Hobby pilots and travellers want a small folding quadcopter with a camera. It should go into a shoulder bag with its propellers on, hold its place outdoors by satellite position, and send live pictures to a phone. The pilot must be able to turn the main view from the horizon to straight down in flight, and to see the ground below at any time. Users are often beginners. They land hard, touch branches and lose small parts, so folding and battery changes must need no tools.

It is a low-priced product, and cost weighs heavily in every choice. It flies in dry weather from 0 to 40 °C. The battery charges from the USB Micro-B leads that customers already own.

The maker is a consumer-electronics firm with a toolroom, plastics, metalwork and board-assembly shops. It also has the usual outside suppliers of castings, pressings, springs, motors, cells and modules.

| Need | Target or limit |
|---|---|
| Yearly volume | 50,000 |
| Take-off mass | 210 g; never 250 g or more, where stricter flying rules begin |
| Folded, propellers on | at most 190 × 160 × 85 mm |
| Flight on one charge | 13 min in hover |
| Electrical rating | 7.4 V, 38 W in hover |
| Wind | holds its place in 5 m/s |
| Main camera | level to 90° down, driven in flight |
| Hard landing | 10 N on any foot, upward or sideways, breaks nothing |
| Charging | within 2.5 h from 5 V, 2 A |
| Range | control 250 m, live picture 120 m |

**Design reasoning**

## What 13 minutes asks of the rotors

I expect about 240 g, so each of four rotors must lift 0.240 × 9.81 / 4 = 0.59 N. At 38 W, a 7.4 V, 1,300 mAh pack holds 9.6 Wh, or 15 minutes to empty. Thirteen minutes uses 86 % of it.

Disc size decides the power. At 139 mm across, the ideal hover power is 2.4 W a rotor. I estimate 6 mN m at 6,500 rpm, which is 0.006 × 681 = 4.1 W at the shaft. Blades of 50 mm instead of 64 would need a quarter more, about 48 W in all, and empty the pack in 12 minutes. Longer blades run into the nose, which the discs already pass by little more than 3 mm in plan.

## Getting 335 mm into 160

Open, the front rotors stand 197 mm apart, and their discs cover 335 mm. Fixed arms lose at once, since the motor cups alone would span 220 mm.

Arms hinged directly on the fuselage would be about 74 and 77 mm long, on pivots some 120 mm apart. Folded along one side they would overlap, so front and rear would need different heights and different legs.

Instead, a fixed link carries each knuckle out from the body. Each arm is then only 47.5 mm from knuckle to rotor. Two arms and their cup radii take 118 mm, and the knuckles are 133 mm apart lengthwise, so both lie at one height. The knuckles are upright, so the legs stay upright too. Each arm swings 126°.

Folded, the rotor centres on one side are only 42 mm apart, so rigid 139 mm propellers could strike each other. Each blade therefore swings on its own pivot. Spin throws it out, and a branch can push it back.

Front left and rear right turn clockwise, the others anticlockwise, so their torques cancel. The same arm, cover, leg and blade serve diagonal corners, so two hands of each fill all four. Only the links and their covers differ front to rear.

## A knuckle that holds, then gives

The arm's eye turns on a greased 6.3 mm post with 0.3 mm of play in diameter. A screw ties the upper and lower cheeks together through the post.

A sprung acetal plunger drops into a V-notch of a cam under the arm. The spring has 0.6 mm wire and seven coils; at 3.9 N/mm and 4.6 mm of compression it gives 18 N. On the 35° flank that makes 18 × 0.70 × 6 mm = 0.08 N m without friction, six times the motor's peak reaction of 0.013 N m. With friction I estimate 0.18 N m, still to be tested. Each notch lies 0.6 mm past its stop, so the plunger keeps pressing the arm home. A screwed lock would hold harder, but needs a tool and passes a branch strike on to the plastic.

Three 1.0 mm phase wires and two 0.5 mm lamp wires rise through a curved slot in the eye. They are pinched in a clip on each side of the knuckle. The slot lies equally far from the link's clip open and folded, so folding feeds no wire in or out.

## Landing on one foot

The foot is 52.4 mm from the knuckle, so 10 N upward puts 0.52 N m into it. Just outboard of the eye the arm is a channel 18 mm wide and 8.2 mm high with 1.2 mm walls, stressed to about 11 MPa. The link's top cheek is worse: I estimate 19 MPa there, against about 40 at which ABS yields. Its roof is therefore 1.7 mm thick over the fork, where the side walls are missing.

Two ears above and a screwed lug below hold each link to the fuselage. Through two of the ears on each side, the screws that close the top shell also clamp the links.

## Motors and blades

A bought 1503 brushless outrunner drives each hub directly. It is rated at 8 mN m against 6 in hover. At its 13 mN m peak each rotor gives 1.2 N, so total thrust is 4.8 N against a weight of 2.35 N. That factor of two is the reserve for wind. Brushed motors with gears cost less, but add wear and noise.

The blades are unfilled PA6, which bends in a strike. Their edges are 0.6 mm so that they fill in the mould; sharper ones would need less torque. The hub is glass-filled PA6.

## Turning the camera

The pod hangs under the nose between two cheeks. Its 1.7 g servo lies inside it and turns the pod about its own output, which is keyed in the right cheek. A servo in the fuselage would need a linkage and room beside the boards.

Even if all 8 g of the pod sat at its face, 12.2 mm out, it would ask 0.078 × 12.2 = 1 mN m; the servo is rated at 10. Friction and the leads' twist come on top, and are still to be measured. The leads pass through the hollow left trunnion. While tilting, the lowest corner stays about 23 mm above the ground. A second, fixed camera looks through the belly.

## Battery and electronics

Two 1,300 mAh cells in series make the pack, which slides in from the tail. A pack under a roof hatch would compete with the GPS antenna, which needs the sky. Two latches moulded on the tray catch behind the tail wall and are pinched to free it.

The charger sits in the pack and steps 5 V up to 8.4 V at 0.9 A. Its USB socket is in the pack's nose, so the pack must come out to charge.

The main board lies over the battery's tunnel, with the GPS above it under the crown. The compass sits forward under the air scoop, over 20 mm from the motor bridges. Control uses 2.4 GHz and the picture 5 GHz, so they do not share a band. The arm lamps' plugs share one pin-out; the motor plugs' phase order is mirrored from left to right. The button's plug is too large for an arm lamp's socket, and the nose lamps' plug is too wide for the video socket.

## Making 50,000 a year

Printing or milling the shells costs too much per piece at this volume. Injection moulding repays its tools and takes in bosses, clips and latches. ABS serves the structure, with 1.2 mm walls, and 1.0 mm in the top shell, legs, tunnel and the pack's tray and lid. Most tall faces have about 1° of draft. Posts behind visible faces are cored, to limit sink marks. Motors, servo, cameras, GPS, video module, cells and connectors are bought.

## Assembly and repair

The hull takes the belly camera, power button and video module, then the pod and nose. Each arm is built with its motor, lamp and leg, hung in its link and screwed to the hull as one limb. The tunnel and main board follow, and the leads are plugged in. The GPS lead has a loop, so the top shell can lie beside the hull while it is connected. Four screws from below close the shell. Hubs and blades follow, and the battery slides in last. Opening those four screws reaches every lead's plug on the main board; the two camera plugs lie under that board.

## Check against the brief

**Mass:** 210 g is missed. Battery 70, motors 30, propellers 11, links 24, arms 30, fuselage 38, electronics 19, pod 8 and screws 10 make 240 g. That leaves only 10 g below the 250 g limit, so the limit is to be tested by weighing early. Saving 30 g would take a third of the 92 g in links, arms and fuselage, which walls of 1.0 to 1.2 mm can't spare, and smaller cells would cost flight time. So I ask the buyer, before release: will 240 g do?

**Folded size:** met with the blades laid lengthwise, at about 169 × 140 × 74 mm against 190 × 160 × 85. Nothing locks them there, and one that swings out breaks the width limit; a blade clip or strap isn't in the model yet, and must be added.

**Flight time and 38 W:** to be tested. The 7.4 V supply is met, by 2 × 3.7 V.

**Wind, control range and picture range:** to be tested.

**Camera:** met, 0 to 90° at 60°/s.

**Landing:** to be tested, upward and sideways. First the notch stress in the top cheek and the arm's twist under a sideways push, 10 × 0.051 = 0.5 N m, must be worked out. Pushed in its folding direction, the arm gives way at about 0.18 / 0.0524 = 3.4 N at the foot. Its turning blades can then strike the body, so the test must cover that, and branches too.

**Charging:** 1.3 / 0.9 = 1.4 h plus the final taper; to be tested.

**Tool-free folding and battery change:** met: about 0.18 / 0.0475 = 4 N by hand at the motor folds an arm, the pack's latches are pinched, and no small part comes loose; the battery latches' life is to be tested.

**View of the ground, Micro-B charging lead:** met, by the belly camera and the pack's socket. Whether customers' thinner leads carry the charger's 1.7 A is to be tested.

**0 to 40 °C:** to be tested.

**Volume:** the processes suit 50,000 a year. Cost is not worked out, and must be before tools are ordered.

Some weak spots stay open. The craft is not built to survive a free fall from half a metre; I ask the buyer whether it must. The detent's hold depends on grease and friction. The vents keep out no rain. Pulling the battery is the only hard way to cut the power, and its latches are pinched less than 10 mm, in plan, from the rear discs. With a hung controller, that would be the pilot's only way to stop the rotors. The main board therefore carries a watchdog, a timer chip separate from the controller. The flight loop pulses it every 10 ms, and after 0.1 s without a pulse it switches off all four motor bridges. A false trip would drop the craft, so both the cut-off and its freedom from false trips are to be tested before release. Fingers so near the discs remain a hazard: a hard cut-off clear of them is still missing from the model, and has to be added.

design.py (build123d, millimetres) builds the pieces and their assembly, and ends with product, the parts list, where each made piece names the folder of its shop programs. Its other words: bodies: what moves as one, the first standing still; joins: how the copies of a body hold; joints: a tree, each at 0 in the pose drawn; after: joints that move first; holds_by: the pair that keeps a setting, or hand, or load; stops: copies that meet at the end of a range; followers: pushed along until they touch; springs: their two ends; cables: drawn only; order: each copy with the way it comes from, and how far; show: about six seconds of the product at work; comes_out: pulls right out; limbs: a latch, tab or flap that bends as part of its piece; yearly: how many are made in a year; spec: the ratings, loads, sizes and flows of such a product; drives: what moves each axis; tools: tool points with their payload; balances: it walks, flies, swims or balances. Part 1 of 3:

FILE: design.py
"""Folding GPS camera quadcopter, arms folded. The nose points to -y, the craft's left side to +x."""

import functools
import math
from collections import namedtuple

from build123d import *


# Mouldings and screws
WALL, THIN = 1.2, 1.0
RIB = 0.9  # at its tip
DRAFT, RIB_DRAFT = 1.0, 0.6
GAP, LEAD_IN = 0.1, 0.3
PILOT, PILOT_DEPTH, CLEAR, HEAD_HOLE = 1.35, 5.0, 1.9, 3.5  # for 1.7 mm thread-forming screws
BOSS, TUBE, SPIGOT = 3.8, 5.8, 1.0

# Fuselage. A row: y, crown z, then x and z of the ridge, of its foot and of the shoulder, x at the knee, x at the rim
BELLY, SPLIT, KNEE, TAIL = 31.0, 51.4, 58.7, 71.5
BACK = [
    (-64, 67.4, 14.5, 67.3, 17.0, 67.2, 27.9, 66.9, 28.3, 28.5),
    (-58, 67.9, 15.2, 67.8, 17.6, 67.5, 28.7, 67.1, 29.0, 29.2),
    (-51, 70.9, 16.1, 70.2, 18.3, 68.9, 29.6, 67.3, 29.9, 30.1),
    (-46, 72.3, 16.5, 71.4, 18.7, 69.7, 30.2, 67.4, 30.5, 30.7),
    (-35, 73.6, 16.9, 72.5, 19.1, 70.7, 31.5, 67.7, 31.9, 32.1),
    (-22, 74.0, 17.0, 72.9, 19.2, 71.1, 33.1, 68.0, 33.5, 33.7),
    (-16, 74.0, 17.0, 72.8, 19.2, 71.1, 33.6, 68.1, 34.2, 34.4),
    (-11, 73.9, 17.0, 72.7, 19.1, 71.1, 30.9, 68.4, 34.2, 35.0),
    (-6, 73.7, 17.0, 72.5, 18.9, 71.1, 26.7, 69.1, 31.0, 33.0),
    (-1, 73.5, 17.0, 72.4, 18.6, 71.1, 23.1, 69.6, 27.0, 29.0),
    (5, 73.3, 16.9, 72.2, 18.1, 71.2, 20.1, 70.0, 23.8, 25.2),
    (13, 72.9, 16.8, 71.9, 17.6, 71.2, 18.5, 69.9, 21.9, 22.6),
    (29, 71.9, 16.5, 70.9, 17.2, 70.2, 17.8, 69.1, 21.0, 21.2),
    (48, 70.3, 15.6, 69.4, 16.3, 68.7, 16.9, 67.7, 20.7, 20.9),
    (61, 68.9, 15.0, 68.1, 15.7, 67.4, 16.3, 66.5, 20.5, 20.7),
    (74, 67.0, 14.5, 66.2, 15.2, 65.5, 15.8, 64.7, 20.3, 20.5),
]
KEEL = [(-64, 42.8, 16.4), (-16, 42.8, 22.0), (-6, 42.0, 21.0), (5, 39.0, 17.8), (13, 37.0, 16.8), (29, 36.0, 16.5), (74, 36.0, 16.2)]  # y, chine z, belly x
SECTIONS = 47
SEAM = [(14.4, -61.5), (40.0, -44.3)]  # between top shell and nose, in plan
SCOOP_X, SCOOP_Y, SCOOP_Z = 13.4, -51.2, 68.1
VENTS, VENT_PITCH, VENT_W, VENT_L = 11, 2.15, 1.1, 2.6
JOWL = [(-54.5, 50.2), (-43.6, 39.0), (-39.0, BELLY)]  # the hull's slanted front, y and z
BAY_X, BAY_Y = 21.9, -37.8
DECK = SPLIT - WALL
POD_WAY = (10.0, 17.8, -51.8, -46.8)  # x0, x1, y0, y1 of the deck's window, which passes the plugs of camera and servo
WIRE_NOTCH_W, WIRE_NOTCH_Z = 7.0, 57.4

# Nose and lamps
NOSE_TOP, BROW, CHIN = (-62.3, 67.4), (-69.7, 62.7), (-61.9, 51.6)  # y and z
NOSE_CORNER = 84.0  # the lamp's facet runs at 45 degrees through x - y = 84
ARCH_X, ARCH = 17.0, [(-64.2, 54.9), (-58.0, 51.5)]
LAMP_X, LAMP_Z, LAMP_D, LAMP_SINK, LAMP_WALL, LED_D = 22.7, 60.0, 10.0, 0.7, 1.9, 3.0
NOSE_SCREW_X, NOSE_SCREW_Z, NOSE_TAB, NOSE_TAB_W = 6.0, 58.0, 1.6, 6.0
NOSE_PIN, NOSE_PIN_D, NOSE_TONGUE_W, NOSE_TONGUE_Z = (10.5, -58.8), 2.0, 4.6, 65.75  # two tongues lie under the top shell and hang on its pins

# Links, fixed to the fuselage by two ears above and a lug below. A station lies on the left in front; the rear one is given as if the craft were turned half round
Station = namedtuple("Station", "x y folded skew spread hub lug_y lug_x ears screws")
# An ear is screwed "down" on a post of the hull, clamped by a screw that goes "through" it from the hull into the top shell, or has a "peg" in the top shell
Ear = namedtuple("Ear", "x y neck_y fixing")
FRONT = Station(x=58.5, y=-52.8, folded=93.0, skew=0.0, spread=3.0, hub=8.0, lug_y=-35.4, lug_x=24.8,
                ears=(Ear(25.6, -45.0, -44.5, "down"), Ear(27.8, -24.6, -25.8, "through")), screws=((21.5, 6.6), (28.2, -7.0)))
REAR = Station(x=48.7, y=-80.3, folded=100.6, skew=-14.5, spread=1.5, hub=11.0, lug_y=-57.0, lug_x=17.3,
               ears=(Ear(17.3, -45.7, -46.7, "through"), Ear(17.3, -67.3, -67.3, "peg")), screws=((28.2, 4.4), (37.0, -6.6)))
FOLD = 126.0
LINK_R, LINK_LOW, LINK_TOP, LINK_CHAMFER = 10.0, 43.0, 58.7, 1.3
FORK_LOW, FORK_TOP = 46.4, 55.2
KNUCKLE_HOLE = 4.1
JOURNAL, JOURNAL_END = 6.4, 50.5  # greased
CHEEK_ROOF, CHEEK_SKIRT, CHEEK_REACH, CHEEK_TIP, CHEEK_RAMP = 1.7, 2.0, 19.0, 3.0, (-3.0, 0.0)  # the top cheek is thickest beyond the journal, at the gate
LINK_PLATE, LINK_SCREW_Z, STOP_RIB = 1.3, 47.0, -7.2
LUG_W, LUG_T, LUG_PITCH, LUG_EDGE = 12.4, 2.5, 7.6, 1.85
EAR_D, EAR_NECK, EAR_TOP, EAR_TUBE = 4.3, 4.4, 56.6, 6.2
PEG_D, PEG_H, PEG_EAR_LOW = 2.2, 2.0, 53.7  # the pegged ear clears the battery's latch
PAD_AT, PAD_D, PAD_PLAY, PAD_ANGLES = 9.1, 1.4, 0.2, (60, 100, 170, 190, 260, 300)
LINK_CLIP, CLIP_W, CLIP_L = (20.5, -4.5), 2.9, 3.0  # open clips that pinch an arm's wires

# Detent: a sprung plunger in each link drops into a notch of the arm's cam, and its flank presses the arm on its stop. Greased, it holds 0.18 N m
CAM_R, CAM_LOW, NOTCH_R, NOTCH_PAST, FLANK, CREST_R, NOSE_R = 7.6, 44.5, 5.65, 0.6, 35.0, 1.5, 1.2  # each notch lies past its stop by more than the play of plunger and journal
PLUNGER_W, PLUNGER_FLANGE, PLUNGER_PIN, PLUNGER_TRAVEL, PLUNGER_LEAD_IN = 4.2, (14.4, 15.6, 5.2), 2.6, 1.6, 0.4  # the flange: from, to, width
SPRING_WIRE, SPRING_D, SPRING_COILS, SPRING_FREE, SPRING_FITTED = 0.6, 4.2, 7, 13.0, 8.4  # 18 N in the notch, 23 N on the cam
SPRING_Z, SPRING_SEAT = LINK_LOW + LINK_PLATE + SPRING_D / 2 + GAP / 2, PLUNGER_FLANGE[1] + SPRING_FITTED

# Arms, along +y from the knuckle
ARM, ARM_LOW, ARM_TOP, ARM_CHAMFER = 47.5, 47.0, 55.2, 0.9
EYE_R, STOP_X, STOP_Y, WRIST_X, WRIST_Y = 9.3, 10.1, -5.5, 7.3, 41.0
CUP_R, CUP_TOP, CUP_CHAMFER, CUP_BORE = 11.5, 61.7, 1.4, 18.8
ARM_VENT_X, ARM_VENT_Y, ARM_VENT_PITCH, ARM_VENT = 4.2, 24.8, 5.5, (1.0, 3.0)
WIRE_R, WIRE_ANGLE, WIRE_SLOT_W, WIRE_SLOT_SPAN = 6.3, 192, 3.2, 36  # the slot passes the plugs, and swings as far to either side of the link's clip
MOTOR_WAY, MOTOR_WAY_Y, ARM_CLIP = (6.2, 2.3), -7.4, (-5.8, 14.0)  # the way passes the motor's plug
COVER_SCREWS, SEAT_Z = [(0.0, 13.0), (3.3, 34.2)], 49.7
LEG_SCREWS, LEG_PINS = [(-7.4, 2.6), (7.4, 2.6)], [(-4.6, -5.3), (4.6, -5.3)]  # from the motor's axis
LEG_PLATE, LEG_HEAD, LEG_SEAT = 1.8, 48.5, 50.1
ARM_LAMP_Y, ARM_LAMP, ARM_LAMP_WINDOW, ARM_LAMP_Z, SMALL_BOARD = 23.5, (6.0, 11.0), (3.6, 8.6), 49.4, 0.8
LEG_TOP, LEG_END, LEG_WALL, FOOT_H = (-5.3, 5.3, -3.3, 8.6), (-4.6, 1.4, 1.9, 7.9), 1.0, 3.0  # x0, x1, y0, y1 from the motor's axis
FOOT_W, FOOT_PEG, FOOT_PEG_L = 4.9, 2.7, 2.5

# Motors (1503 outrunner: 3 x M1.6 on a 9 mm circle), hubs and blades
BELL_D, MOTOR_H, MOTOR_PCD, MOTOR_SPIGOT, MOTOR_SHAFT = 18.0, 11.2, 9.0, 3.4, 1.5
TEETH, MAGNETS, STATOR_D, STATOR_Z, STATOR_H = 9, 12, 15.0, 4.3, 3.0
BELL_Z, CAP_Z, BEARING_D, BEARING_H, BEARING_ZS = 3.6, 9.6, 4.0, 2.0, (0.6, 6.6)
PIVOT_X, POST_D, POST_H, HUB_T = 5.35, 3.4, 3.9, 1.0
KEY_D, KEY_H, HUB_KEYS, MOTOR_KEY = 1.2, 0.9, [(0, 2.1), (0, -2.1)], (0, -MOTOR_PCD / 2)  # pegs that clock the hub on the bell and the motor in its cup
EYE_D, EYE_H, WAFER_D, WAFER_H = 6.7, 4.4, 4.7, 0.7
# Along the blade, then x and z of its leading and of its trailing edge, and its thickness; z from the eye's underside
BLADE = [(1.0, -2.0, 2.3, 2.0, 1.5, 1.9), (5, -4.2, 3.2, 3.9, 1.0, 1.8), (10, -6.3, 4.3, 6.0, 0.0, 1.6), (16, -7.1, 4.8, 7.7, -0.6, 1.4), (26, -7.1, 4.6, 8.4, -0.5, 1.3),
         (37, -6.4, 4.1, 8.0, 0.3, 1.2), (48, -5.3, 3.7, 6.7, 1.4, 1.1), (57, -4.1, 3.8, 4.6, 2.5, 1.0), (64, -3.1, 4.1, 2.1, 3.4, 0.9)]
BLADE_EDGE, BLADE_CAMBER = 0.6, 0.045  # the edges end in the least wall that the shop moulds in nylon
AEROFOIL = [(0, 0), (0.03, 0.48), (0.1, 0.79), (0.3, 1), (0.5, 0.88), (0.75, 0.52), (1, 0)]  # along the chord, and the share of the thickness beyond the edge's
BLADE_SHUT, OUTER_SWING, INNER_SWING = 3.4, 218.8, 216.1  # where a blade meets its fellow

# Camera pod, about its tilt axis
TILT_Y, TILT_Z = -48.9, 38.1
POD_FACE, POD_WAIST, POD_DEPTH, POD_WALL = (22.8, 18.0, 3.8), (25.4, 20.6, 2.5), 12.2, 1.15  # width, height, corner
PLATE, PLATE_AT, WINDOW_X, WINDOW_D, DUMMY_D = (20.2, 15.4, 2.8), 10.9, 4.9, 7.0, 2.8
BEZEL, CHEEK_RING = (5.4, 6.2, 0.25), (5.0, 5.4, 0.15)  # the rim round the dummy lens: diameters and height; the groove on a cheek's face: radii and depth
BARREL_R, BARREL_X, CHEEK_X, CHEEK_OUT, CHEEK_FACE_R = 8.3, 13.8, 14.0, 21.0, 6.0
TRUNNION_D, TRUNNION_BORE, TRUNNION_X = 7.0, 4.8, 15.8
STEM, STEM_X, STEM_SCREW = (-3.2, 6.6), 18.6, (16.3, 4.4)
POD_SCREW_Z, POD_SPIGOT, SERVO_SCREW_X = 6.5, 0.6, 19.5
SERVO, SERVO_TOWER, SPLINE_D, SPLINE_FLAT, SPLINE_X = (-10.1, 0.3, -9.7, 3.4, 6.2), 6.0, 3.0, 1.1, -17.4  # x0, x1, y0, y1, thickness
CAMERA, CAMERA_H, CAMERA_LENS = 8.0, 4.0, 6.6
CAMERA_LEAD, CAMERA_PLUG = 1.2, (6.0, 2.4, 3.6)  # a round micro-coaxial lead, which bears the tilt's twist

# Battery: 87 x 27 x 26 pack
PACK_X, PACK_FRONT, PACK_END, PACK_LOW, PACK_SPLIT, PACK_TOP, PACK_PLAY = 13.5, -11.0, 76.0, 32.5, 50.0, 58.5, 0.3
CAP_FRONT, CAP_TAPER = TAIL, 1.7  # the cap stops on the hull, before the connector bottoms
CELL, CELL_Y, FOAM = (23.0, 61.0, 10.5), 35.6, (18.0, 40.0, 4.0)  # the foam is squeezed by 30 % and leaves the cells room to swell
CELL_PLAY, CELL_STOP_X, PACK_NOSE = 0.4, 7.4, 1.2  # stop walls keep the cells off the lid's posts; the nose is chamfered
PACK_SCREWS, PACK_BOARD, PACK_BOARD_T = [(9.3, 1.5), (9.3, 69.8)], (-9.8, 4.6), 1.2
LATCH_X, LATCH_T, LATCH_ROOT, LATCH_END, LATCH_LOW, LATCH_TOP, BARB, BARB_Y = 15.1, 2.4, 58.0, 87.0, 47.3, 53.3, 0.8, 69.8  # a pinch of 3 N on each grip frees the pack before the latch meets the cap
LATCH_RAMP, LATCH_RAMP_END, LATCH_WALL, GRIP_T, GRIP_RIB, GRIP_RIBS = 30.0, 55.7, 1.6, 1.6, 0.4, (79.5, 81.5, 83.5)  # the grips stand clear of the rear links
PLUG_W, PLUG_D, PLUG_Y, BLADES, BLADE_PITCH, CONTACT_Z = 17.0, 5.0, PACK_FRONT - 0.5, 6, 2.5, 52.5  # six-blade battery connector
CELL_PADS = {"plus": (6.2, -3.4), "middle": (-10.4, -2.2), "minus": (2.4, 2.3)}  # on the battery board, which lies face down
CHARGE_PADS = {"plus": (10.6, -8.5), "minus": (-10.6, -8.5), "heat": (-9.0, -5.0)}  # likewise
CHARGER_Z, CHARGER_OUTLINE, CHARGER_SCREW = 38.4, [(11.7, -9.1), (11.7, -1.2), (6.6, -1.2), (6.6, 4.2)], (9.0, -6.4)
CHARGER_PADS = {"plus": (-10.4, -2.6), "minus": (10.4, -2.6), "heat": (5.45, 0.0), "middle": (8.3, -2.6), "sensor": (5.45, 1.5), "sensor return": (5.45, 3.0)}
USB, USB_MOUTH, USB_Y, CHARGE_LAMP_X = (7.5, 5.0, 2.5), (6.9, 1.85), -6.4, 5.8  # USB 2.0 Micro-B, in the pack's nose
THERMISTOR, THERMISTOR_AT = (2.5, 0.5, 4.0), (4.0, 46.0)  # taped on the upper cell

# Inside the fuselage
TUNNEL, TUNNEL_SKIRT, TUNNEL_FOOT, TUNNEL_SCREWS = (-23.0, 70.0), (-7.0, 28.0, 53.8), 39.0, [(17.3, -1.0), (17.3, 22.0)]  # it guides the pack from the tail wall on
BOARD_Z, BOARD_T, BOARD_HOLE, BOARD_SCREWS = 63.0, 1.0, 2.0, [(11.5, -18.5), (11.5, 25.0)]
BOARD_OUTLINE = [(22.5, -43.5), (24.0, -42.0), (24.0, -18.0), (14.8, -12.0), (14.8, 54.0)]
# Connectors. A series: pitch, width beyond the outer pins, back and mouth from the footprint's origin, height. A socket's mouth looks to -y before it is turned
Series = namedtuple("Series", "name pitch ends back mouth height")
PICO_LOCK, SH = Series("Molex Pico-Lock 1.5 mm, 3.5 A", 1.5, 4.8, 2.3, -3.1, 2.0), Series("JST SH 1.0 mm, 1 A", 1.0, 3.0, 1.7, -2.6, 2.9)
GH = Series("JST GH 1.25 mm, 1 A", 1.25, 4.5, 1.6, -2.45, 4.25)  # the button's plug is too large for an arm lamp's socket
Socket = namedtuple("Socket", "series ways x y turn")
ARM_SOCKETS = [Socket(PICO_LOCK, 3, *place) for place in ((20.1, -29.0, 90), (-20.1, -29.0, 270), (-7.0, 50.1, 180), (7.0, 50.1, 180))]
ARM_LAMP_SOCKETS = [Socket(SH, 2, *place) for place in ((20.6, -39.4, 90), (-20.6, -39.4, 270), (-11.4, 19.0, 270), (11.4, 19.0, 90))]
SOCKETS = {"Servo": Socket(SH, 3, 13.5, -40.1, 0), "Lamp": Socket(SH, 5, 3.5, -40.1, 0), "Video": Socket(SH, 4, -6.0, -40.1, 0), "Button": Socket(GH, 2, -13.6, -40.1, 0), "GPS": Socket(SH, 6, 11.4, -5.0, 90)}
PLUG_GRIP, ANTENNA_PAD, LAMP_PADS, BUTTON_PADS = 1.5, (6.0, 25.2), [(0.7, 3.0), (0.7, -3.0)], [(4.4, 2.6), (4.4, -2.6)]
WATCHDOG, WATCHDOG_AT = (2.0, 2.3, 1.0), (0, 36.0)  # a chip on the main board that switches the motor bridges off when the controller hangs
GPS_Y, GPS_Z, GPS_SCREW_X, GPS_BOARD, GPS_PATCH = -28.0, 67.0, 11.5, (28.0, 18.0), (15.0, 4.0)
VIDEO_Y, VIDEO_Z, VIDEO_SCREW_X, VIDEO_BOARD = -25.0, 42.0, 15.0, (35.0, 20.0, 1.0)
VIDEO_PORT, VIDEO_PORT_H = (11.0, -6.5), 2.2  # a top-entry socket for each camera, from the module's middle
BELLY_CAMERA_Y, BELLY_VENT_X, BELLY_VENT_Y = -30.2, 10.0, -31.5
BUTTON_Y, BUTTON_D, BUTTON_BOARD, BUTTON_BOARD_Z, BUTTON_SCREW_X = -19.0, 6.0, (23.0, 9.0), 37.0, 8.5
SWITCH_H, SWITCH_TRAVEL, BUTTON_FREE, BUTTON_PROUD = 2.5, 0.25, 0.3, 0.8  # the button's free travel keeps it off the switch
COMPASS_Y, COMPASS_Z, COMPASS_BOARD = -54.0, SCOOP_Z - THIN, (10.0, 6.0)  # under the scoop, over 20 mm from the nearest motor bridge
FLOOR = BELLY + WALL
ON_BASE = (Align.CENTER, Align.CENTER, Align.MIN)


def lean(height, angle=DRAFT):
    return height * math.tan(math.radians(angle))


def polar(r, angle):
    return r * math.cos(math.radians(angle)), r * math.sin(math.radians(angle))


def both(spots):
    """Each spot on the left and on the right."""
    return [(side * x, *rest) for x, *rest in spots for side in (1, -1)]


def ring(half):
    """A whole outline from its left half."""
    return [*half, *((-x, y) for x, y in reversed(half) if x)]


def outline(points):
    face = Face(Wire.make_polygon(points))
    return face if face.normal_at().Z > 0 else Face(Wire.make_polygon(points[::-1]))


def oblong(x0, x1, y0, y1, radius=0):
    face = outline([(x0, y0), (x1, y0), (x1, y1), (x0, y1)])
    return face.fillet_2d(radius, face.vertices()) if radius else face


def centred(w, h, radius=0, at=(0, 0)):
    return oblong(at[0] - w / 2, at[0] + w / 2, at[1] - h / 2, at[1] + h / 2, radius)


def slot(a, b, width):
    with BuildSketch() as shape:
        SlotCenterPoint(((a[0] + b[0]) / 2, (a[1] + b[1]) / 2), b, width)
    return shape.face()


def drafted(face, root, tip, mode=Mode.ADD, on=Plane.XY, draft=DRAFT):
    """A feature that has the face's size at its root and narrows toward its tip."""
    solid = Solid.extrude_taper(face, (0, 0, abs(tip - root)), draft) if draft else Solid.extrude(face, (0, 0, abs(tip - root)))
    add(on.offset(root) * (solid if tip > root else solid.mirror(Plane.XY)), mode=mode)


def straight(face, low, high, mode=Mode.ADD, on=Plane.XY):
    drafted(face, low, high, mode, on, 0)


def cones(spots, start, end, d_start, d_end, mode, on):
    with Locations(*(on.offset(min(start, end)).location * Pos(x, y) for x, y, *_ in spots)):
        Cone(*((d_start / 2, d_end / 2) if start < end else (d_end / 2, d_start / 2)), abs(end - start), align=ON_BASE, mode=mode)


def bosses(spots, root, tip, d, mode=Mode.ADD, on=Plane.XY):
    """Round bosses, d across at the tip, with draft toward the root."""
    cones(spots, root, tip, d + 2 * lean(abs(tip - root)), d, mode, on)


def holes(spots, low, high, d, mode=Mode.SUBTRACT, on=Plane.XY):
    with Locations(*(on.offset(min(low, high)).location * Pos(x, y) for x, y, *_ in spots)):
        Cylinder(d / 2, abs(high - low), align=ON_BASE, mode=mode)


def pilots(spots, mouth, end, d=PILOT, on=Plane.XY):
    """Deep holes with their core pins' draft, d across in the middle of a screw's thread."""
    wide = d + lean(PILOT_DEPTH, RIB_DRAFT)
    cones(spots, mouth, end, wide, wide - 2 * lean(abs(end - mouth), RIB_DRAFT), Mode.SUBTRACT, on)


def mouths(spots, at, inward, d, on=Plane.XY):
    """Lead-in chamfers on holes of d that open at a height, and run up (1) or down (-1) from it."""
    cones(spots, at, at + inward * (LEAD_IN + GAP), d + 2 * LEAD_IN, d - 2 * GAP, Mode.SUBTRACT, on)


def pegs(spots, root, tip, d, on=Plane.XY, draft=DRAFT):
    """Round pegs, d across behind the lead-in chamfer at their tip."""
    shoulder = tip - math.copysign(LEAD_IN, tip - root)
    for x, y, *_ in spots:
        turned([(0, root), (d / 2 + lean(abs(shoulder - root), draft), root), (d / 2, shoulder), (d / 2 - LEAD_IN, tip), (0, tip)], on=Plane(on.location * Pos(x, y)))


def rib(a, b, root, tip, width=RIB, mode=Mode.ADD, on=Plane.XY):
    """A rib from a to b that has its width at the tip."""
    drafted(slot(a, b, width + 2 * lean(abs(tip - root), RIB_DRAFT)), root, tip, mode, on, RIB_DRAFT)


def turned(profile, mode=Mode.ADD, on=Plane.XY):
    """A revolve of (radius, height) points about the plane's normal."""
    add(on * Solid.revolve(Plane.XZ * outline(profile), 360, Axis.Z), mode=mode)


def trim(point, normal, inset=0.0):
    """Cuts away what lies beyond a plane, moved inward by inset."""
    split(bisect_by=Plane(point, z_dir=normal).offset(-inset), keep=Keep.BOTTOM)


def row_at(rows, s):
    """The row at s, on curves through the given rows that never overshoot them."""
    k = max(0, min(sum(r[0] <= s for r in rows) - 1, len(rows) - 2))
    rate = lambda i: [(b - a) / (rows[i + 1][0] - rows[i][0]) for a, b in zip(rows[i], rows[i + 1])]
    slope = lambda i: [2 * p * q / (p + q) if p * q > 0 else 0 for p, q in zip(rate(max(i - 1, 0)), rate(min(i, len(rows) - 2)))]
    h = rows[k + 1][0] - rows[k][0]
    t = (s - rows[k][0]) / h
    return [(1 + 2 * t) * (1 - t) ** 2 * a + t * (1 - t) ** 2 * h * p + t * t * (3 - 2 * t) * b + t * t * (t - 1) * h * q for a, b, p, q in zip(rows[k], rows[k + 1], slope(k), slope(k + 1))]


def section(y, half, crown=None):
    """A closed section across the fuselage from the (x, z, blend) corners of its left half; crown: the height of an arched top."""
    corners = [*half, *((-x, z, blend) for x, z, blend in reversed(half))]
    points = [Vector(x, y, z) for x, z, _ in corners]
    toward = lambda i, j: points[i] + (points[j % len(points)] - points[i]) * min(corners[i][2] / (points[j % len(points)] - points[i]).length, 0.4)
    edges = []
    for i, (_, z, blend) in enumerate(corners):
        a, b = toward(i, i + 1), toward((i + 1) % len(points), i)
        if blend:
            edges.append(Edge.make_bezier(toward(i, i - 1), points[i], a))
        edges.append(Edge.make_bezier(a, Vector(0, y, 2 * crown - z), b) if crown and i == len(points) - 1 else Edge.make_line(a, b))
    return Wire(edges)


def stations():
    return [BACK[0][0] + (BACK[-1][0] - BACK[0][0]) * k / (SECTIONS - 1) for k in range(SECTIONS)]


def steepness(y, column):
    return math.hypot(1, (row_at(BACK, y + 1)[column] - row_at(BACK, y - 1)[column]) / 2)


def rim(y):
    return row_at(BACK, y)[9]


# Top shell

@functools.cache
def back_body(inset=0.0, past=0.0, front=0.0):
    """The upper fuselage, or what lies inset within it, reaching past the split by past and past the nose's seam by front."""
    wires, over = [], past + 1
    for y in stations():
        _, crown, xr, zr, xf, zf, xs, zs, knee, edge = row_at(BACK, y)
        upper, lower = 0.9 * inset * steepness(y, 6), inset * steepness(y, 9)
        half = [(xr - upper, zr - inset, 0.4), (xf - upper, zf - inset, 0.8), (xs - upper, zs - inset, 0.8), (knee - inset * steepness(y, 8), KNEE - inset / 5, 1.0),
                (edge - lower + over * (edge - knee) / (KNEE - SPLIT), SPLIT - over, 0)]
        wires.append(section(y, half, crown - inset))
    with BuildPart() as body:
        add(Solid.make_loft(wires))
        drafted(outline(ring([*((x, y - front) for x, y in SEAM), (SEAM[1][0], TAIL - inset)])), SPLIT - 4, 80, Mode.INTERSECT)
        trim((0, 0, SPLIT - past), (0, 0, -1))
        scoop(inset)
    return body.part


def scoop(more):
    """The air scoop behind the nose, larger by more."""
    floor = Pos(0, 0, SCOOP_Z - more) * oblong(-SCOOP_X - 0.7 * more, SCOOP_X + 0.7 * more, -70, SCOOP_Y + 0.4 * more)
    mouth = Pos(0, 0, SCOOP_Z + 6 - more) * oblong(-SCOOP_X - 2.2 - 0.7 * more, SCOOP_X + 2.2 + 0.7 * more, -70, SCOOP_Y + 5.2 + 0.4 * more)
    loft([floor, mouth], ruled=True, mode=Mode.SUBTRACT)


def lug_places():
    """x and y of the links' lugs on the left."""
    return [(FRONT.lug_x, FRONT.lug_y), (REAR.lug_x, -REAR.lug_y)]


def ear_places(fixing="through"):
    """x and y of the links' ears on the left that have this fixing."""
    return [(ear.x, way * ear.y) for station, way in ((FRONT, 1), (REAR, -1)) for ear in station.ears if ear.fixing == fixing]


def tied_posts(spots, root, tip, d):
    """Posts on both sides, each tied to the side wall by a rib, which is wider where it fills a slit."""
    for x, y in both(spots):
        side, gap = math.copysign(1, x), rim(y) - WALL - abs(x) - d / 2
        bosses([(x, y)], root, tip, d)
        rib((x, y), (side * (rim(y) + 1), y), root, tip, RIB if gap > 1 else 2 * RIB)


def back_notches(mode):
    """The ways through the top shell's rim: four for the arms' wires, eight for the links' ears, and the battery's with its latches."""
    for side in (1, -1):
        for _, y in lug_places():
            drafted(centred(6, WIRE_NOTCH_W, at=(side * rim(y), y)), SPLIT - 1, WIRE_NOTCH_Z, mode)
        for y in (way * ear.neck_y for station, way in ((FRONT, 1), (REAR, -1)) for ear in station.ears):
            drafted(centred(6, EAR_NECK + 0.7, at=(side * rim(y), y)), SPLIT - 1, EAR_TOP, mode)
    drafted(centred(2 * (PACK_X + PACK_PLAY) + 0.3, 6, at=(0, TAIL)), SPLIT - 1, PACK_TOP + PACK_PLAY, mode)
    drafted(centred(2 * (LATCH_X + LATCH_T) + 0.5, 5, at=(0, TAIL)), SPLIT - 1, LATCH_TOP + 0.4, mode)


def make_top_shell():
    gps_screws = both([(GPS_SCREW_X, GPS_Y)])
    w, l = (size / 2 + GAP for size in COMPASS_BOARD)
    with BuildPart() as inside:  # its posts are cored up to the skin
        tied_posts(ear_places(), 70, EAR_TOP, BOSS - 0.3)
        tied_posts(ear_places("peg"), 70, EAR_TOP, PEG_D + 2)
        bosses(gps_screws, 76, GPS_Z + SMALL_BOARD, BOSS)
        pilots(both(ear_places()), EAR_TOP, 70)
        pilots(both(ear_places("peg")), EAR_TOP, 70, PEG_D + GAP)
        pilots(gps_screws, GPS_Z + SMALL_BOARD, 76)
        mouths(both(ear_places()), EAR_TOP, 1, PILOT)
        mouths(both(ear_places("peg")), EAR_TOP, 1, PEG_D + GAP)
        # Pins for the nose, a pocket for the compass, and ribs that hold the tunnel's end down
        pegs(both([NOSE_PIN]), 70, NOSE_TONGUE_Z - WALL, NOSE_PIN_D - GAP)
        straight(outline(ring([(w + RIB, COMPASS_Y - l - RIB), (w + RIB, COMPASS_Y + l - 1), (w, COMPASS_Y + l - 1), (w, COMPASS_Y - l)])), COMPASS_Z - 1, 70)
        for side in (1, -1):
            rib((side * 9, TAIL - 4), (side * 9, TAIL), 70, PACK_TOP + PACK_PLAY + THIN + GAP)
        add(back_body(THIN / 2, 3), mode=Mode.INTERSECT)
    with BuildPart() as shell:
        add(back_body())
        add(back_body(THIN, 1, 1.5), mode=Mode.SUBTRACT)
        add(inside.part)
        back_notches(Mode.SUBTRACT)
        with Locations((0, SCOOP_Y + 0.3 + VENT_L / 2, SCOOP_Z - 2)):
            with GridLocations(VENT_PITCH, 1, VENTS, 1):
                Box(VENT_W, VENT_L, 8, align=ON_BASE, mode=Mode.SUBTRACT)
    return shell.part


# Hull

@functools.cache
def hull_body(inset=0.0, past=0.0):
    """The lower fuselage, or what lies inset within it, reaching past the split by past."""
    wires, over = [], past + 1
    for y in stations():
        _, chine, belly = row_at(KEEL, y)
        side = inset * steepness(y, 9)
        half = [(rim(y) - side + lean(over, 1.5), SPLIT + over, 0), (rim(y) - side - lean(SPLIT - chine, 1.5), chine + 0.4 * inset, 0.8), (belly - 0.45 * side - 0.5, BELLY + inset - 0.5, 0)]
        wires.append(section(y, half))
    with BuildSketch() as side_view:
        top = SPLIT + past + inset
        add(outline([(JOWL[0][0], top), *JOWL, (TAIL - lean(SPLIT - BELLY), BELLY), (TAIL + lean(top - SPLIT), top)]))
        if inset:
            offset(amount=-inset, kind=Kind.INTERSECTION)
    with BuildPart() as room:
        add(Solid.make_loft(wires))
        straight(side_view.face(), -50, 50, Mode.INTERSECT, Plane.YZ)
        drafted(oblong(-BAY_X - inset, BAY_X + inset, -80, BAY_Y + inset), BELLY - 2, DECK + inset, Mode.SUBTRACT)
    return room.part


def hull_notches(mode):
    """The ways through the hull's rim: four for the links' lugs, and the battery's with its latches."""
    for side in (1, -1):
        for _, y in lug_places():
            drafted(centred(8, LUG_W + 0.6, at=(side * (rim(y) + 1), y)), SPLIT + 1, LINK_LOW, mode)
    drafted(centred(2 * (PACK_X + PACK_PLAY) + 0.4, 6, at=(0, TAIL)), SPLIT + 1, FLOOR + GAP, mode)
    drafted(centred(2 * (LATCH_X + LATCH_T) + 0.5, 5, at=(0, TAIL)), SPLIT + 1, LATCH_LOW - 0.4, mode)


def hull_counterbores(mode):
    bosses(both(ear_places()), BELLY - 1, DECK - SPIGOT, HEAD_HOLE, mode)


def make_hull():
    front = JOWL[0][0]
    lug_screws = [(x, y + k * LUG_PITCH / 2) for x, y in lug_places() for k in (1, -1)]
    video_screws, button_screws = both([(VIDEO_SCREW_X, VIDEO_Y)]), both([(BUTTON_SCREW_X, BUTTON_Y)])
    with BuildPart() as inside:  # its posts are cored down to the skin
        tied_posts(ear_places(), BELLY, SPLIT, EAR_TUBE)
        tied_posts(ear_places("down"), BELLY, SPLIT, BOSS)
        for x, y in both(ear_places("down")):
            rib((x, y), (math.copysign(BAY_X + WALL, x), y), BELLY, SPLIT)
        pilots(both(ear_places("down")), SPLIT, BELLY)
        tied_posts(lug_screws, BELLY, LINK_LOW, BOSS)
        tied_posts(TUNNEL_SCREWS[1:], BELLY, TUNNEL_FOOT, BOSS)
        bosses(both(TUNNEL_SCREWS[:1]), BELLY, TUNNEL_FOOT, BOSS)
        bosses(video_screws, BELLY, VIDEO_Z, BOSS)
        bosses(button_screws, BELLY, BUTTON_BOARD_Z, BOSS)
        for spots, top in ((both(lug_screws), LINK_LOW), (both(TUNNEL_SCREWS), TUNNEL_FOOT), (video_screws, VIDEO_Z), (button_screws, BUTTON_BOARD_Z)):
            pilots(spots, top, BELLY)
        for side in (1, -1):
            straight(oblong(side * 8 - WALL / 2, side * 8 + WALL / 2, PACK_FRONT + 2, TAIL), BELLY, PACK_LOW)
        straight(centred(CAMERA + 0.2 + 2 * WALL, CAMERA + 0.2 + 2 * WALL, at=(0, BELLY_CAMERA_Y)), BELLY, FLOOR + 2)
        add(hull_body(WALL / 2, 7), mode=Mode.INTERSECT)
    with BuildPart() as gussets:
        for x, _ in both([(NOSE_SCREW_X + k * (NOSE_TAB_W - THIN - 0.2) / 2, 0) for k in (1, -1)]):
            rib((x, front + NOSE_TAB - 0.4), (x, BAY_Y + 0.3), SPLIT, NOSE_SCREW_Z + 1.5, THIN)
        trim_side_view((BAY_Y, SPLIT + 1.5), (front + NOSE_TAB, NOSE_SCREW_Z + 1.4), 0)
    with BuildPart() as hull:
        add(hull_body())
        add(hull_body(WALL, 1), mode=Mode.SUBTRACT)
        add(inside.part)
        hull_notches(Mode.SUBTRACT)
        hull_counterbores(Mode.SUBTRACT)
        holes(both(ear_places()), SPLIT - SPIGOT, SPLIT, EAR_D - GAP)
        holes(both(ear_places()), DECK - SPIGOT, SPLIT, CLEAR)
        # The deck: gusseted tabs for the nose, ribs and holes for the cheeks, a way for the pod's leads
        add(gussets.part)
        for side in (1, -1):
            drafted(centred(NOSE_TAB_W + 0.6, NOSE_TAB, at=(side * NOSE_SCREW_X, front + NOSE_TAB / 2)), SPLIT, NOSE_SCREW_Z + 2)
            drafted(centred(CLEAR + 0.1, 4, at=(side * NOSE_SCREW_X, front)), NOSE_SCREW_Z + 3, NOSE_SCREW_Z - CLEAR / 2, Mode.SUBTRACT)
            for y in (STEM[0] - GAP - THIN / 2, STEM[1] + GAP + THIN / 2):
                straight(centred(4, THIN, at=(side * STEM_SCREW[0], TILT_Y + y)), DECK - 1.2, DECK)
        holes(both([(STEM_SCREW[0], TILT_Y + STEM_SCREW[1])]), DECK, SPLIT, CLEAR)
        straight(oblong(*POD_WAY, 0.8), DECK, SPLIT, Mode.SUBTRACT)
        # The belly: camera pocket, button hole and vents
        straight(centred(CAMERA + 0.2, CAMERA + 0.2, at=(0, BELLY_CAMERA_Y)), FLOOR, FLOOR + 3, Mode.SUBTRACT)
        holes([(0, BELLY_CAMERA_Y)], BELLY, FLOOR, WINDOW_D)
        holes([(0, BUTTON_Y)], BELLY, FLOOR, BUTTON_D + 0.4)
        with Locations(*both([(BELLY_VENT_X, BELLY_VENT_Y, BELLY)])):
            with GridLocations(2.6, 1, 3, 1):
                Box(1.2, 6, WALL, align=ON_BASE, mode=Mode.SUBTRACT)
    return hull.part


# Nose

def lamp_plane(side):
    return Plane((side * LAMP_X, LAMP_X - NOSE_CORNER, LAMP_Z), z_dir=(side, -1, 0))


def trim_side_view(a, b, inset):
    """Trims along the line a to b of a side view; what lies to its right goes."""
    trim((0, *a), (0, b[1] - a[1], a[0] - b[0]), inset)


@functools.cache
def nose_body(inset=0.0):
    with BuildPart() as arch:
        straight(oblong(-40, 40, -80, -50), 45, 70)
        trim_side_view(ARCH[1], ARCH[0], -inset)
        for side in (1, -1):
            trim((side * ARCH_X, *ARCH[0]), (side * 0.6, 0.1, 0.8), -inset)
    with BuildPart() as body:
        straight(oblong(-40, 40, -80, -42 + inset), 45, 75)
        for a, b in (((-42, NOSE_TOP[1] + 0.35), NOSE_TOP), (NOSE_TOP, BROW), (BROW, CHIN), (CHIN, (-50, SPLIT))):
            trim_side_view(a, b, inset)
        for side in (1, -1):
            trim(lamp_plane(side).origin, lamp_plane(side).z_dir, inset * LAMP_WALL / WALL)
            trim((side * rim(-51), -51, SPLIT), (side, -0.1, 0.03), inset)
        if not inset:
            fillet([e for e in body.edges() if e.center().Y < -43 and e.center().Z > SPLIT + 0.5], 1.6)
        add(arch.part, mode=Mode.SUBTRACT)
    return body.part


def behind_nose(mode):
    """What the nose leaves to the top shell and the hull."""
    (x0, y0), (x1, y1), lip = *SEAM, JOWL[0][0] - GAP
    straight(outline(ring([*SEAM, (x1, -30)])), NOSE_SCREW_Z - 1, 80, mode)
    straight(outline(ring([(x0 + (x1 - x0) * (lip - y0) / (y1 - y0), lip), (x1, y1), (x1, -30)])), 40, NOSE_SCREW_Z - 1, mode)


def lamp_seat(side, mode):
    """A dished seat for the lens and a window for the LED; both draw forward."""
    r = LAMP_D / 2 - 0.45
    turned([(0, -LAMP_SINK), (r, -LAMP_SINK), (r + 1.1 * (LAMP_SINK + 1), 1), (0, 1)], mode, lamp_plane(side))
    middle = lamp_plane(side).offset(-(LAMP_SINK + LAMP_WALL) / 2).origin
    straight(centred(LED_D + 0.3, LED_D + 0.2, 1, (middle.X, middle.Z)), 2.8 - middle.Y, -2.8 - middle.Y, mode, Plane.XZ)


def tongue_holes(high, mode):
    holes(both([NOSE_PIN]), NOSE_TONGUE_Z - WALL, high, NOSE_PIN_D + GAP, mode)


def make_nose():
    screws, tab = both([(NOSE_SCREW_X, NOSE_SCREW_Z)]), -JOWL[0][0]
    with BuildPart() as inside:
        bosses(screws, 72, tab, BOSS, on=Plane.XZ)
        pilots(screws, tab, 72, on=Plane.XZ)
        for x, y in both([NOSE_PIN]):
            drafted(centred(NOSE_TONGUE_W, WALL + GAP, at=(x, NOSE_TONGUE_Z)), 67, -y - NOSE_TONGUE_W / 2, on=Plane.XZ, draft=RIB_DRAFT)
        tongue_holes(NOSE_TONGUE_Z + WALL, Mode.SUBTRACT)
        add(nose_body(WALL / 2), mode=Mode.INTERSECT)
    with BuildPart() as nose:
        add(nose_body())
        add(nose_body(WALL), mode=Mode.SUBTRACT)
        behind_nose(Mode.SUBTRACT)
        add(inside.part)
        for side in (1, -1):
            lamp_seat(side, Mode.SUBTRACT)
    return nose.part


def make_lamp_lens():
    r, bore = LAMP_D / 2 - 0.5, LED_D / 2 + 0.05
    with BuildPart() as lens:
        with BuildSketch(Plane.XZ):
            with BuildLine():
                Polyline((bore + 0.6, 2.5), (bore, 2.5), (bore, 0), (r, 0), (r, 0.9))
                RadiusArc((r, 0.9), (bore + 0.6, 2.5), -3.5)
            make_face()
        revolve(axis=Axis.Z)
    return lens.part


# Links: the knuckle's axis is z, and the link runs along +x to the fuselage; the open arm is turned from -x by the skew

def handed(part, hand):
    with BuildPart() as piece:
        add(part)
        if hand < 0:
            mirror(about=Plane.YZ, mode=Mode.REPLACE)
    return piece.part


def link_angle(station):
    return station.folded - FOLD + 180 + station.skew


def from_fuselage(station):
    """Takes the fuselage's places to the link's."""
    return (Pos(station.x, station.y) * Rot(Z=link_angle(station))).inverse()


def link_plan(station, inset=0.0):
    r, edge = LINK_R - inset, 90 + station.spread
    (x, y), (run, rise) = polar(r, edge), polar(62, station.spread)
    with BuildSketch() as plan:
        with BuildLine():
            ThreePointArc((x, y), (-r, 0), (x, -y))
            Polyline((x, -y), (x + run, -y - rise), (x + run, y + rise), (x, y))
        make_face()
    return plan.face()


def wall_at(station, y):
    """x of the fuselage's side at a station's y."""
    return rim(y if station is FRONT else -y)


def trim_at_fuselage(station):
    """Ends a link along the fuselage's side."""
    (xa, ya), (xb, yb) = [(wall_at(station, y) + 1.5 * GAP, y) for y in (station.lug_y - 12, station.lug_y + 12)]
    wall = Plane((xa, ya, SPLIT), z_dir=Vector(ya - yb, xb - xa, 0).normalized() + Vector(0, 0, lean(1)))
    split(bisect_by=Plane(from_fuselage(station) * wall.location), keep=Keep.BOTTOM)


def fork_openings(station, less=0.0):
    """Where the link's side walls are left out: round the tip up to the open stop, and along one side up to the folded stop."""
    heading = FOLD - 180 - station.skew
    turn = lambda x, y: Vector(x, y).rotate(Axis.Z, heading - 90)
    a, b = turn(-EYE_R + GAP, 0), turn(-WRIST_X, WRIST_Y)
    outside = lambda p: -p.Y * math.cos(math.radians(station.spread)) - p.X * math.sin(math.radians(station.spread)) - LINK_R + lean(ARM_LOW - LINK_LOW)
    meets = a + (b - a) * (outside(a) / (outside(a) - outside(b)))
    grown = lean(ARM_LOW - LINK_LOW + 1) - less
    return Rot(Z=-station.skew) * oblong(-20, -STOP_Y + grown, -18, 18), oblong(-2, meets.X + grown, -19, -4)


def fork(station, mode):
    for opening in fork_openings(station):
        drafted(opening, LINK_LOW - 1, FORK_TOP, mode)


def ear_low(ear):
    return PEG_EAR_LOW if ear.fixing == "peg" else SPLIT


def ear_eye(station, ear, low, high, mode):
    """The eye on a neck that reaches through the top shell's wall."""
    y, grown, fuselage = ear.neck_y, lean(ear_low(ear) - low), Plane(from_fuselage(station))
    bosses([ear], low, high, EAR_D - 2 * lean(high - ear_low(ear)), mode, fuselage)
    drafted(oblong(ear.x - 1 - grown, wall_at(station, y) + 1.5, y - EAR_NECK / 2 - grown, y + EAR_NECK / 2 + grown), low, high, mode, fuselage)


def knuckle_hole(mode):
    bosses([(0, 0)], LINK_TOP + 1, JOURNAL_END + WALL, KNUCKLE_HOLE, mode)


def link_room(station, inset, mode):
    drafted(link_plan(station, inset - lean(1)), LINK_LOW - 1, LINK_TOP - inset, mode)


def detent_plane(station):
    """Its x runs along the plunger, in line with the open arm."""
    return Plane(Rot(Z=-station.skew))


@functools.cache
def link(station):
    fuselage, detent, stop = Plane(from_fuselage(station)), detent_plane(station), fork_openings(station)[1].bounding_box().max.X
    with BuildPart() as cheek:  # a thicker roof and skirt over the fork, which run out toward the fuselage
        straight(oblong(-15, CHEEK_REACH, -15, 15), FORK_TOP, LINK_TOP)
        drafted(link_plan(station, CHEEK_SKIRT), FORK_TOP, LINK_TOP - CHEEK_ROOF, Mode.SUBTRACT)
        (start, end), under = CHEEK_RAMP, LINK_TOP - CHEEK_TIP
        straight(outline([(-15, LINK_TOP), (-15, under), (start, under), (end, LINK_TOP - CHEEK_ROOF), (end, LINK_TOP)]), -15, 15, on=Plane(detent.location * Plane.XZ.location))
        trim((CHEEK_REACH, 0, LINK_TOP - WALL), (1, 0, -3))
    with BuildPart() as room:
        link_room(station, WALL, Mode.ADD)
        chamfer(room.edges().group_by(Axis.Z)[-1], LINK_CHAMFER / 2)
        add(cheek.part, mode=Mode.SUBTRACT)
        # An end wall for each ear, a rib behind the folded stop, and ribs that tie the screws' bosses to the side walls
        for ear in station.ears:
            drafted(centred(4.4, 12, at=(wall_at(station, ear.neck_y), ear.neck_y)), LINK_TOP, SPLIT, Mode.SUBTRACT, fuselage)
        drafted(oblong(stop - 1, stop + 1.6, -2 * LINK_R, STOP_RIB), LINK_TOP, LINK_LOW + LINK_PLATE + 0.3, Mode.SUBTRACT)
        for x, y in station.screws:
            for way in (-1, 1):
                rib((x, y), (x + way * 5, math.copysign(LINK_R + 2, y)), LINK_TOP, LINK_SCREW_Z + SPIGOT + GAP, mode=Mode.SUBTRACT)
        # A rib that holds the plunger and its spring down, and the wires' clip
        rib((PLUNGER_FLANGE[0], 1), (SPRING_SEAT - 3, 1), LINK_TOP, SPRING_Z + SPRING_D / 2 + 2 * GAP, mode=Mode.SUBTRACT, on=detent)
        for way in (-1, 1):
            x, y = LINK_CLIP[0], LINK_CLIP[1] + way * (CLIP_W + RIB) / 2
            rib((x - CLIP_L / 2, y), (x + CLIP_L / 2, y), LINK_TOP, FORK_TOP - 0.7, mode=Mode.SUBTRACT, on=detent)
    with BuildPart() as piece:
        drafted(link_plan(station), LINK_LOW, LINK_TOP)
        chamfer(piece.edges().group_by(Axis.Z)[-1], LINK_CHAMFER)
        add(room.part, mode=Mode.SUBTRACT)
        trim_at_fuselage(station)
        fork(station, Mode.SUBTRACT)
        # The journal, with a socket for the cover's spigot
        pegs([(0, 0)], LINK_TOP - WALL, JOURNAL_END - SPIGOT, JOURNAL - GAP)
        knuckle_hole(Mode.SUBTRACT)
        holes([(0, 0)], JOURNAL_END - SPIGOT, JOURNAL_END, BOSS + GAP)
        holes([(0, 0)], JOURNAL_END, FORK_TOP, CLEAR)
        pegs(station.screws, LINK_TOP - WALL, LINK_SCREW_Z, BOSS - GAP, draft=RIB_DRAFT)
        pilots(station.screws, LINK_SCREW_Z, LINK_TOP - WALL)
        for ear in station.ears:
            ear_eye(station, ear, ear_low(ear), EAR_TOP, Mode.ADD)
            if ear.fixing == "through":
                pegs([ear], SPLIT, SPLIT - SPIGOT, EAR_D - 2 * GAP, fuselage, 0)
            if ear.fixing == "peg":
                pegs([ear], EAR_TOP, EAR_TOP + PEG_H, PEG_D, fuselage, 0)
            else:
                pilots([ear], EAR_TOP, SPLIT - SPIGOT, CLEAR, fuselage)
    return piece.part


def sunk_screws(spots, low, seat, mode):
    """Counterbores that sink screw heads into a cover's underside."""
    bosses(spots, low - 1, seat - WALL, HEAD_HOLE, mode)

@functools.cache
def link_cover(station):
    top, inset, pads = LINK_LOW + LINK_PLATE, WALL + 1.5 * GAP, ARM_LOW - PAD_PLAY
    lug_screws = [(station.lug_x, station.lug_y + k * LUG_PITCH / 2) for k in (1, -1)]
    fuselage, detent, lug_root = Plane(from_fuselage(station)), detent_plane(station), wall_at(station, station.lug_y) + 3
    start, end, flange = PLUNGER_FLANGE
    guide, shoulder, beyond = CAM_R + 0.7, start - NOTCH_PAST, end + PLUNGER_TRAVEL + 0.4
    with BuildPart() as channel:  # it guides the plunger, keeps it in while the arm is fitted, and seats the spring
        drafted(oblong(guide, SPRING_SEAT + 1.4, -flange / 2 - WALL, flange / 2 + WALL), top, pads, on=detent)
        drafted(oblong(SPRING_SEAT, SPRING_SEAT + 1.4, -flange / 2, flange / 2), top, SPRING_Z + SPRING_D / 2, on=detent)
        for x0, x1, width in ((guide, shoulder, PLUNGER_W), (shoulder, beyond, flange), (beyond, SPRING_SEAT, SPRING_D + GAP)):
            straight(oblong(x0, x1, -width / 2 - GAP, width / 2 + GAP), top, pads, Mode.SUBTRACT, detent)
        drafted(link_plan(station, inset), top, FORK_TOP, Mode.INTERSECT)
    with BuildPart() as openings:
        for opening in fork_openings(station, 0.25):
            drafted(opening, LINK_LOW - 1, FORK_TOP)
    with BuildPart() as cover:
        drafted(link_plan(station), LINK_LOW, FORK_LOW)
        add(openings.part, mode=Mode.INTERSECT)
        straight(link_plan(station, inset), LINK_LOW, top)
        straight(link_plan(station, inset), top, FORK_TOP, Mode.SUBTRACT)
        add(channel.part)
        trim_at_fuselage(station)
        straight(oblong(station.lug_x - LUG_EDGE, lug_root, station.lug_y - LUG_W / 2, station.lug_y + LUG_W / 2, 1), LINK_LOW, LINK_LOW + LUG_T, on=fuselage)
        holes(lug_screws, LINK_LOW, LINK_LOW + LUG_T, CLEAR, on=fuselage)
        # Pivot boss with its spigot, and the pads that keep the arm's eye from tipping
        pegs([(0, 0)], top, JOURNAL_END - SPIGOT - GAP, JOURNAL - GAP, draft=RIB_DRAFT)
        pegs([(0, 0)], JOURNAL_END - SPIGOT - GAP, JOURNAL_END, BOSS, draft=0)
        pilots([(0, 0)], JOURNAL_END, LINK_LOW + 1)
        holes([polar(PAD_AT, angle) for angle in PAD_ANGLES], top, pads, PAD_D, Mode.ADD)
        # The link's bosses sit in sockets, which take the lug's pull
        bosses(station.screws, top, LINK_SCREW_Z + SPIGOT, TUBE - GAP)
        holes(station.screws, LINK_SCREW_Z, LINK_SCREW_Z + SPIGOT, BOSS)
        sunk_screws(station.screws, LINK_LOW, LINK_SCREW_Z, Mode.SUBTRACT)
        holes(station.screws, LINK_LOW, LINK_SCREW_Z, CLEAR)
    return cover.part


def make_plunger():
    """It lies along +x from the knuckle's axis, with its flank on the notch's."""
    slope, low, (start, end, flange) = math.tan(math.radians(FLANK)), LINK_LOW + LINK_PLATE + GAP / 2, PLUNGER_FLANGE
    apex, half = NOTCH_R + NOTCH_PAST * slope, PLUNGER_W / 2
    with BuildPart() as plunger:
        with BuildSketch(Plane.XY.offset(low)) as tongue:
            Polygon((apex, 0), (apex + half * slope, -half), (start, -half), (start, half), (apex + half * slope, half), align=None)
            fillet(tongue.vertices().sort_by(Axis.X)[0], NOSE_R)
        extrude(amount=ARM_LOW - PAD_PLAY - low)
        chamfer([edge for edge in plunger.edges().group_by(Axis.Z)[-1] if edge.center().X < CAM_R], PLUNGER_LEAD_IN)
        straight(oblong(start, end, -flange / 2, flange / 2), low, SPRING_Z + SPRING_D / 2)
        pegs([(0, SPRING_Z)], end, SPRING_SEAT - PLUNGER_TRAVEL, PLUNGER_PIN, Plane.YZ, 0)
    return plunger.part


def make_detent_spring():
    with BuildPart() as spring:
        Cylinder(SPRING_D / 2, SPRING_FITTED, align=ON_BASE)
        holes([(0, 0)], 0, SPRING_FITTED, SPRING_D - 2 * SPRING_WIRE)
    return spring.part


def make_front_link_left():
    return handed(link(FRONT), 1)


def make_front_link_right():
    return handed(link(FRONT), -1)


def make_rear_link_right():
    return handed(link(REAR), 1)


def make_rear_link_left():
    return handed(link(REAR), -1)


def make_front_link_cover_left():
    return handed(link_cover(FRONT), 1)


def make_front_link_cover_right():
    return handed(link_cover(FRONT), -1)


def make_rear_link_cover_right():
    return handed(link_cover(REAR), 1)


def make_rear_link_cover_left():
    return handed(link_cover(REAR), -1)


# Arms: A opens clockwise, B anticlockwise

def beam_plan(inset):
    return outline([(STOP_X - inset - 0.35, 0), (WRIST_X - inset, WRIST_Y), (inset - WRIST_X, WRIST_Y), (inset + GAP - EYE_R, 0)])


def arm_room(inset, mode):
    low, high = ARM_LOW - 1, ARM_TOP - inset
    drafted(beam_plan(inset - lean(1)), low, high, mode)
    bosses([(0, 0)], low, high, 2 * (EYE_R - inset - GAP), mode)
    bosses([(0, ARM)], low, high, 2 * (CUP_R - inset - GAP), mode)


def motor_screws(at=0.0):
    return [(x, y + at) for x, y in (polar(MOTOR_PCD / 2, angle) for angle in (90, 210, 330))]


def lamp_pins():
    return [(1.8, ARM_LAMP_Y + k * (ARM_LAMP[1] / 2 - 1.2)) for k in (1, -1)]


def eye_bore(mode):
    bosses([(0, 0)], ARM_TOP + 1, ARM_LOW + WALL, JOURNAL + 0.15, mode)


@functools.cache
def arm():
    roof, cover, plate, cup = ARM_TOP - WALL, ARM_LOW + WALL, ARM_LOW + LEG_PLATE, Plane((0, ARM, 0))
    with BuildSketch() as wire_slot:
        SlotArc(CenterArc((0, 0), WIRE_R, WIRE_ANGLE - WIRE_SLOT_SPAN / 2, WIRE_SLOT_SPAN, mode=Mode.PRIVATE), WIRE_SLOT_W)
    with BuildPart() as piece:
        drafted(outline([(STOP_X, STOP_Y), (WRIST_X, WRIST_Y), (-WRIST_X, WRIST_Y), (GAP - EYE_R, 0), (0, STOP_Y)]), ARM_LOW, ARM_TOP)
        chamfer(piece.edges().group_by(Axis.Z)[-1].sort_by(SortBy.LENGTH)[-2:], ARM_CHAMFER)
        turned([(0, ARM_LOW), (EYE_R, ARM_LOW), (EYE_R - lean(ARM_TOP - ARM_LOW), ARM_TOP), (0, ARM_TOP)])
        shoulder = CUP_R - lean(CUP_TOP - ARM_LOW)
        turned([(0, ARM_LOW), (CUP_R, ARM_LOW), (shoulder, CUP_TOP - CUP_CHAMFER - 0.3), (shoulder - CUP_CHAMFER + 0.2, CUP_TOP), (0, CUP_TOP)], on=cup)
        bosses([(0, ARM)], CUP_TOP, ARM_TOP, CUP_BORE, Mode.SUBTRACT)
        arm_room(WALL, Mode.SUBTRACT)
        # Bearing tube, the cover's bosses, two pins that hold the lamp board down, and the rib that pinches the wires against the wall
        bosses([(0, 0)], roof, cover, JOURNAL + 2.3)
        eye_bore(Mode.SUBTRACT)
        mouths([(0, 0)], ARM_TOP, -1, JOURNAL + 0.4)
        bosses(COVER_SCREWS, roof, SEAT_Z, BOSS)
        holes(COVER_SCREWS, SEAT_Z, roof + 0.3, PILOT)
        bosses(lamp_pins(), roof, ARM_LAMP_Z + SMALL_BOARD, 1.4)
        x, y = ARM_CLIP[0] + (CLIP_W + RIB) / 2, ARM_CLIP[1]
        rib((x, y - CLIP_L / 2), (x, y + CLIP_L / 2), roof, roof - 3)
        # For the leg: two bosses on the cup's wall, and a rib and two pins that its plate bears on
        for x, y in LEG_SCREWS:
            drafted(slot((x, y), (1.12 * x, 1.12 * y), BOSS + 0.2), roof, LEG_SEAT, on=cup)
        holes(LEG_SCREWS, LEG_SEAT, roof + 0.3, PILOT, on=cup)
        drafted(centred(1.6, 2.6, at=(0, CUP_R - WALL - 0.8)), roof, plate, on=cup)
        bosses(LEG_PINS, roof, plate, 2.2, on=cup)
        # On and through the roof: the motor's screws, pilot and key, wire ways, vents
        holes(motor_screws(ARM), roof, ARM_TOP, 1.8)
        holes([(0, ARM)], roof, ARM_TOP, MOTOR_SPIGOT + GAP)
        mouths([(0, ARM)], ARM_TOP, -1, MOTOR_SPIGOT + GAP)
        pegs([MOTOR_KEY], ARM_TOP, ARM_TOP + KEY_H, KEY_D, cup, 0)
        straight(centred(*MOTOR_WAY, 0.8, (0, ARM + MOTOR_WAY_Y)), roof, ARM_TOP, Mode.SUBTRACT)
        straight(wire_slot.face(), roof, ARM_TOP, Mode.SUBTRACT)
        with Locations((0, ARM_VENT_Y, roof)):
            with GridLocations(2 * ARM_VENT_X, ARM_VENT_PITCH, 2, 3):
                Box(*ARM_VENT, WALL, align=ON_BASE, mode=Mode.SUBTRACT)
    return piece.part


def cam_outline():
    """The detent's cam: a notch for the open arm and one for the folded arm, each a little past its stop, cored out between them."""
    rise = 4 * math.tan(math.radians(FLANK))
    with BuildSketch() as cam:
        Circle(CAM_R)
        for angle, past in ((270, NOTCH_PAST), (270 - FOLD, -NOTCH_PAST)):
            add(Rot(Z=angle) * outline([(NOTCH_R, past), (NOTCH_R + rise, past - 4), (NOTCH_R + rise, past + 4)]), mode=Mode.SUBTRACT)
        fillet([v for v in cam.vertices() if math.hypot(v.X, v.Y) > CAM_R - GAP and v.X < CAM_R - GAP], CREST_R)
        for start, span in ((270 - FOLD, FOLD), (270, 360 - FOLD)):
            SlotArc(CenterArc((0, 0), CAM_R - 2.1, start + 40, span - 80, mode=Mode.PRIVATE), 2.0, mode=Mode.SUBTRACT)
    return cam.face()


@functools.cache
def arm_cover():
    top, inset = ARM_LOW + WALL, WALL + 1.5 * GAP
    at, (w, l) = (0, ARM_LAMP_Y), ARM_LAMP
    with BuildPart() as cover:
        straight(beam_plan(inset), ARM_LOW, top)
        holes([(0, 0)], ARM_LOW, top, 2 * (EYE_R - inset), Mode.ADD)
        holes([(0, ARM)], ARM_LOW, top, 2 * (CUP_R - WALL))
        straight(cam_outline(), CAM_LOW, ARM_LOW)
        holes([(0, 0)], CAM_LOW, top, JOURNAL + 0.25)
        mouths([(0, 0)], CAM_LOW, 1, JOURNAL + 0.25)
        holes(COVER_SCREWS, top, SEAT_Z, TUBE - 0.2, Mode.ADD)
        sunk_screws(COVER_SCREWS, ARM_LOW, SEAT_Z, Mode.SUBTRACT)
        holes(COVER_SCREWS, ARM_LOW, SEAT_Z, CLEAR)
        straight(centred(w + 0.2 + 2 * WALL, l + 0.2 + 2 * WALL, 1.7, at), top, ARM_LAMP_Z + SMALL_BOARD - 0.2)
        straight(centred(w + 0.2, l + 0.2, 0.5, at), top, ARM_TOP, Mode.SUBTRACT)
        straight(centred(ARM_LAMP_WINDOW[0] + 0.2, ARM_LAMP_WINDOW[1] + 0.2, 1.1, at), ARM_LOW, top, Mode.SUBTRACT)
    return cover.part


def leg_hollow(wall, mode):
    within = lambda x0, x1, y0, y1: oblong(x0 + wall, x1 - wall, y0 + wall, y1 - wall, 1.6 - wall)
    loft([Pos(0, 0, FOOT_H + FOOT_PEG_L * wall / LEG_WALL) * within(*LEG_END), Pos(0, 0, ARM_LOW + LEG_PLATE) * within(*LEG_TOP)], ruled=True, mode=mode)


def leg_recesses(mode):
    """They sink the screws' heads, and are open to the plate's rim."""
    for x, y in LEG_SCREWS:
        drafted(slot((x, y), (1.5 * x, 1.5 * y), HEAD_HOLE + GAP), ARM_LOW, LEG_HEAD, mode)


FOOT_AT = ((LEG_END[0] + LEG_END[1]) / 2, (LEG_END[2] + LEG_END[3]) / 2)
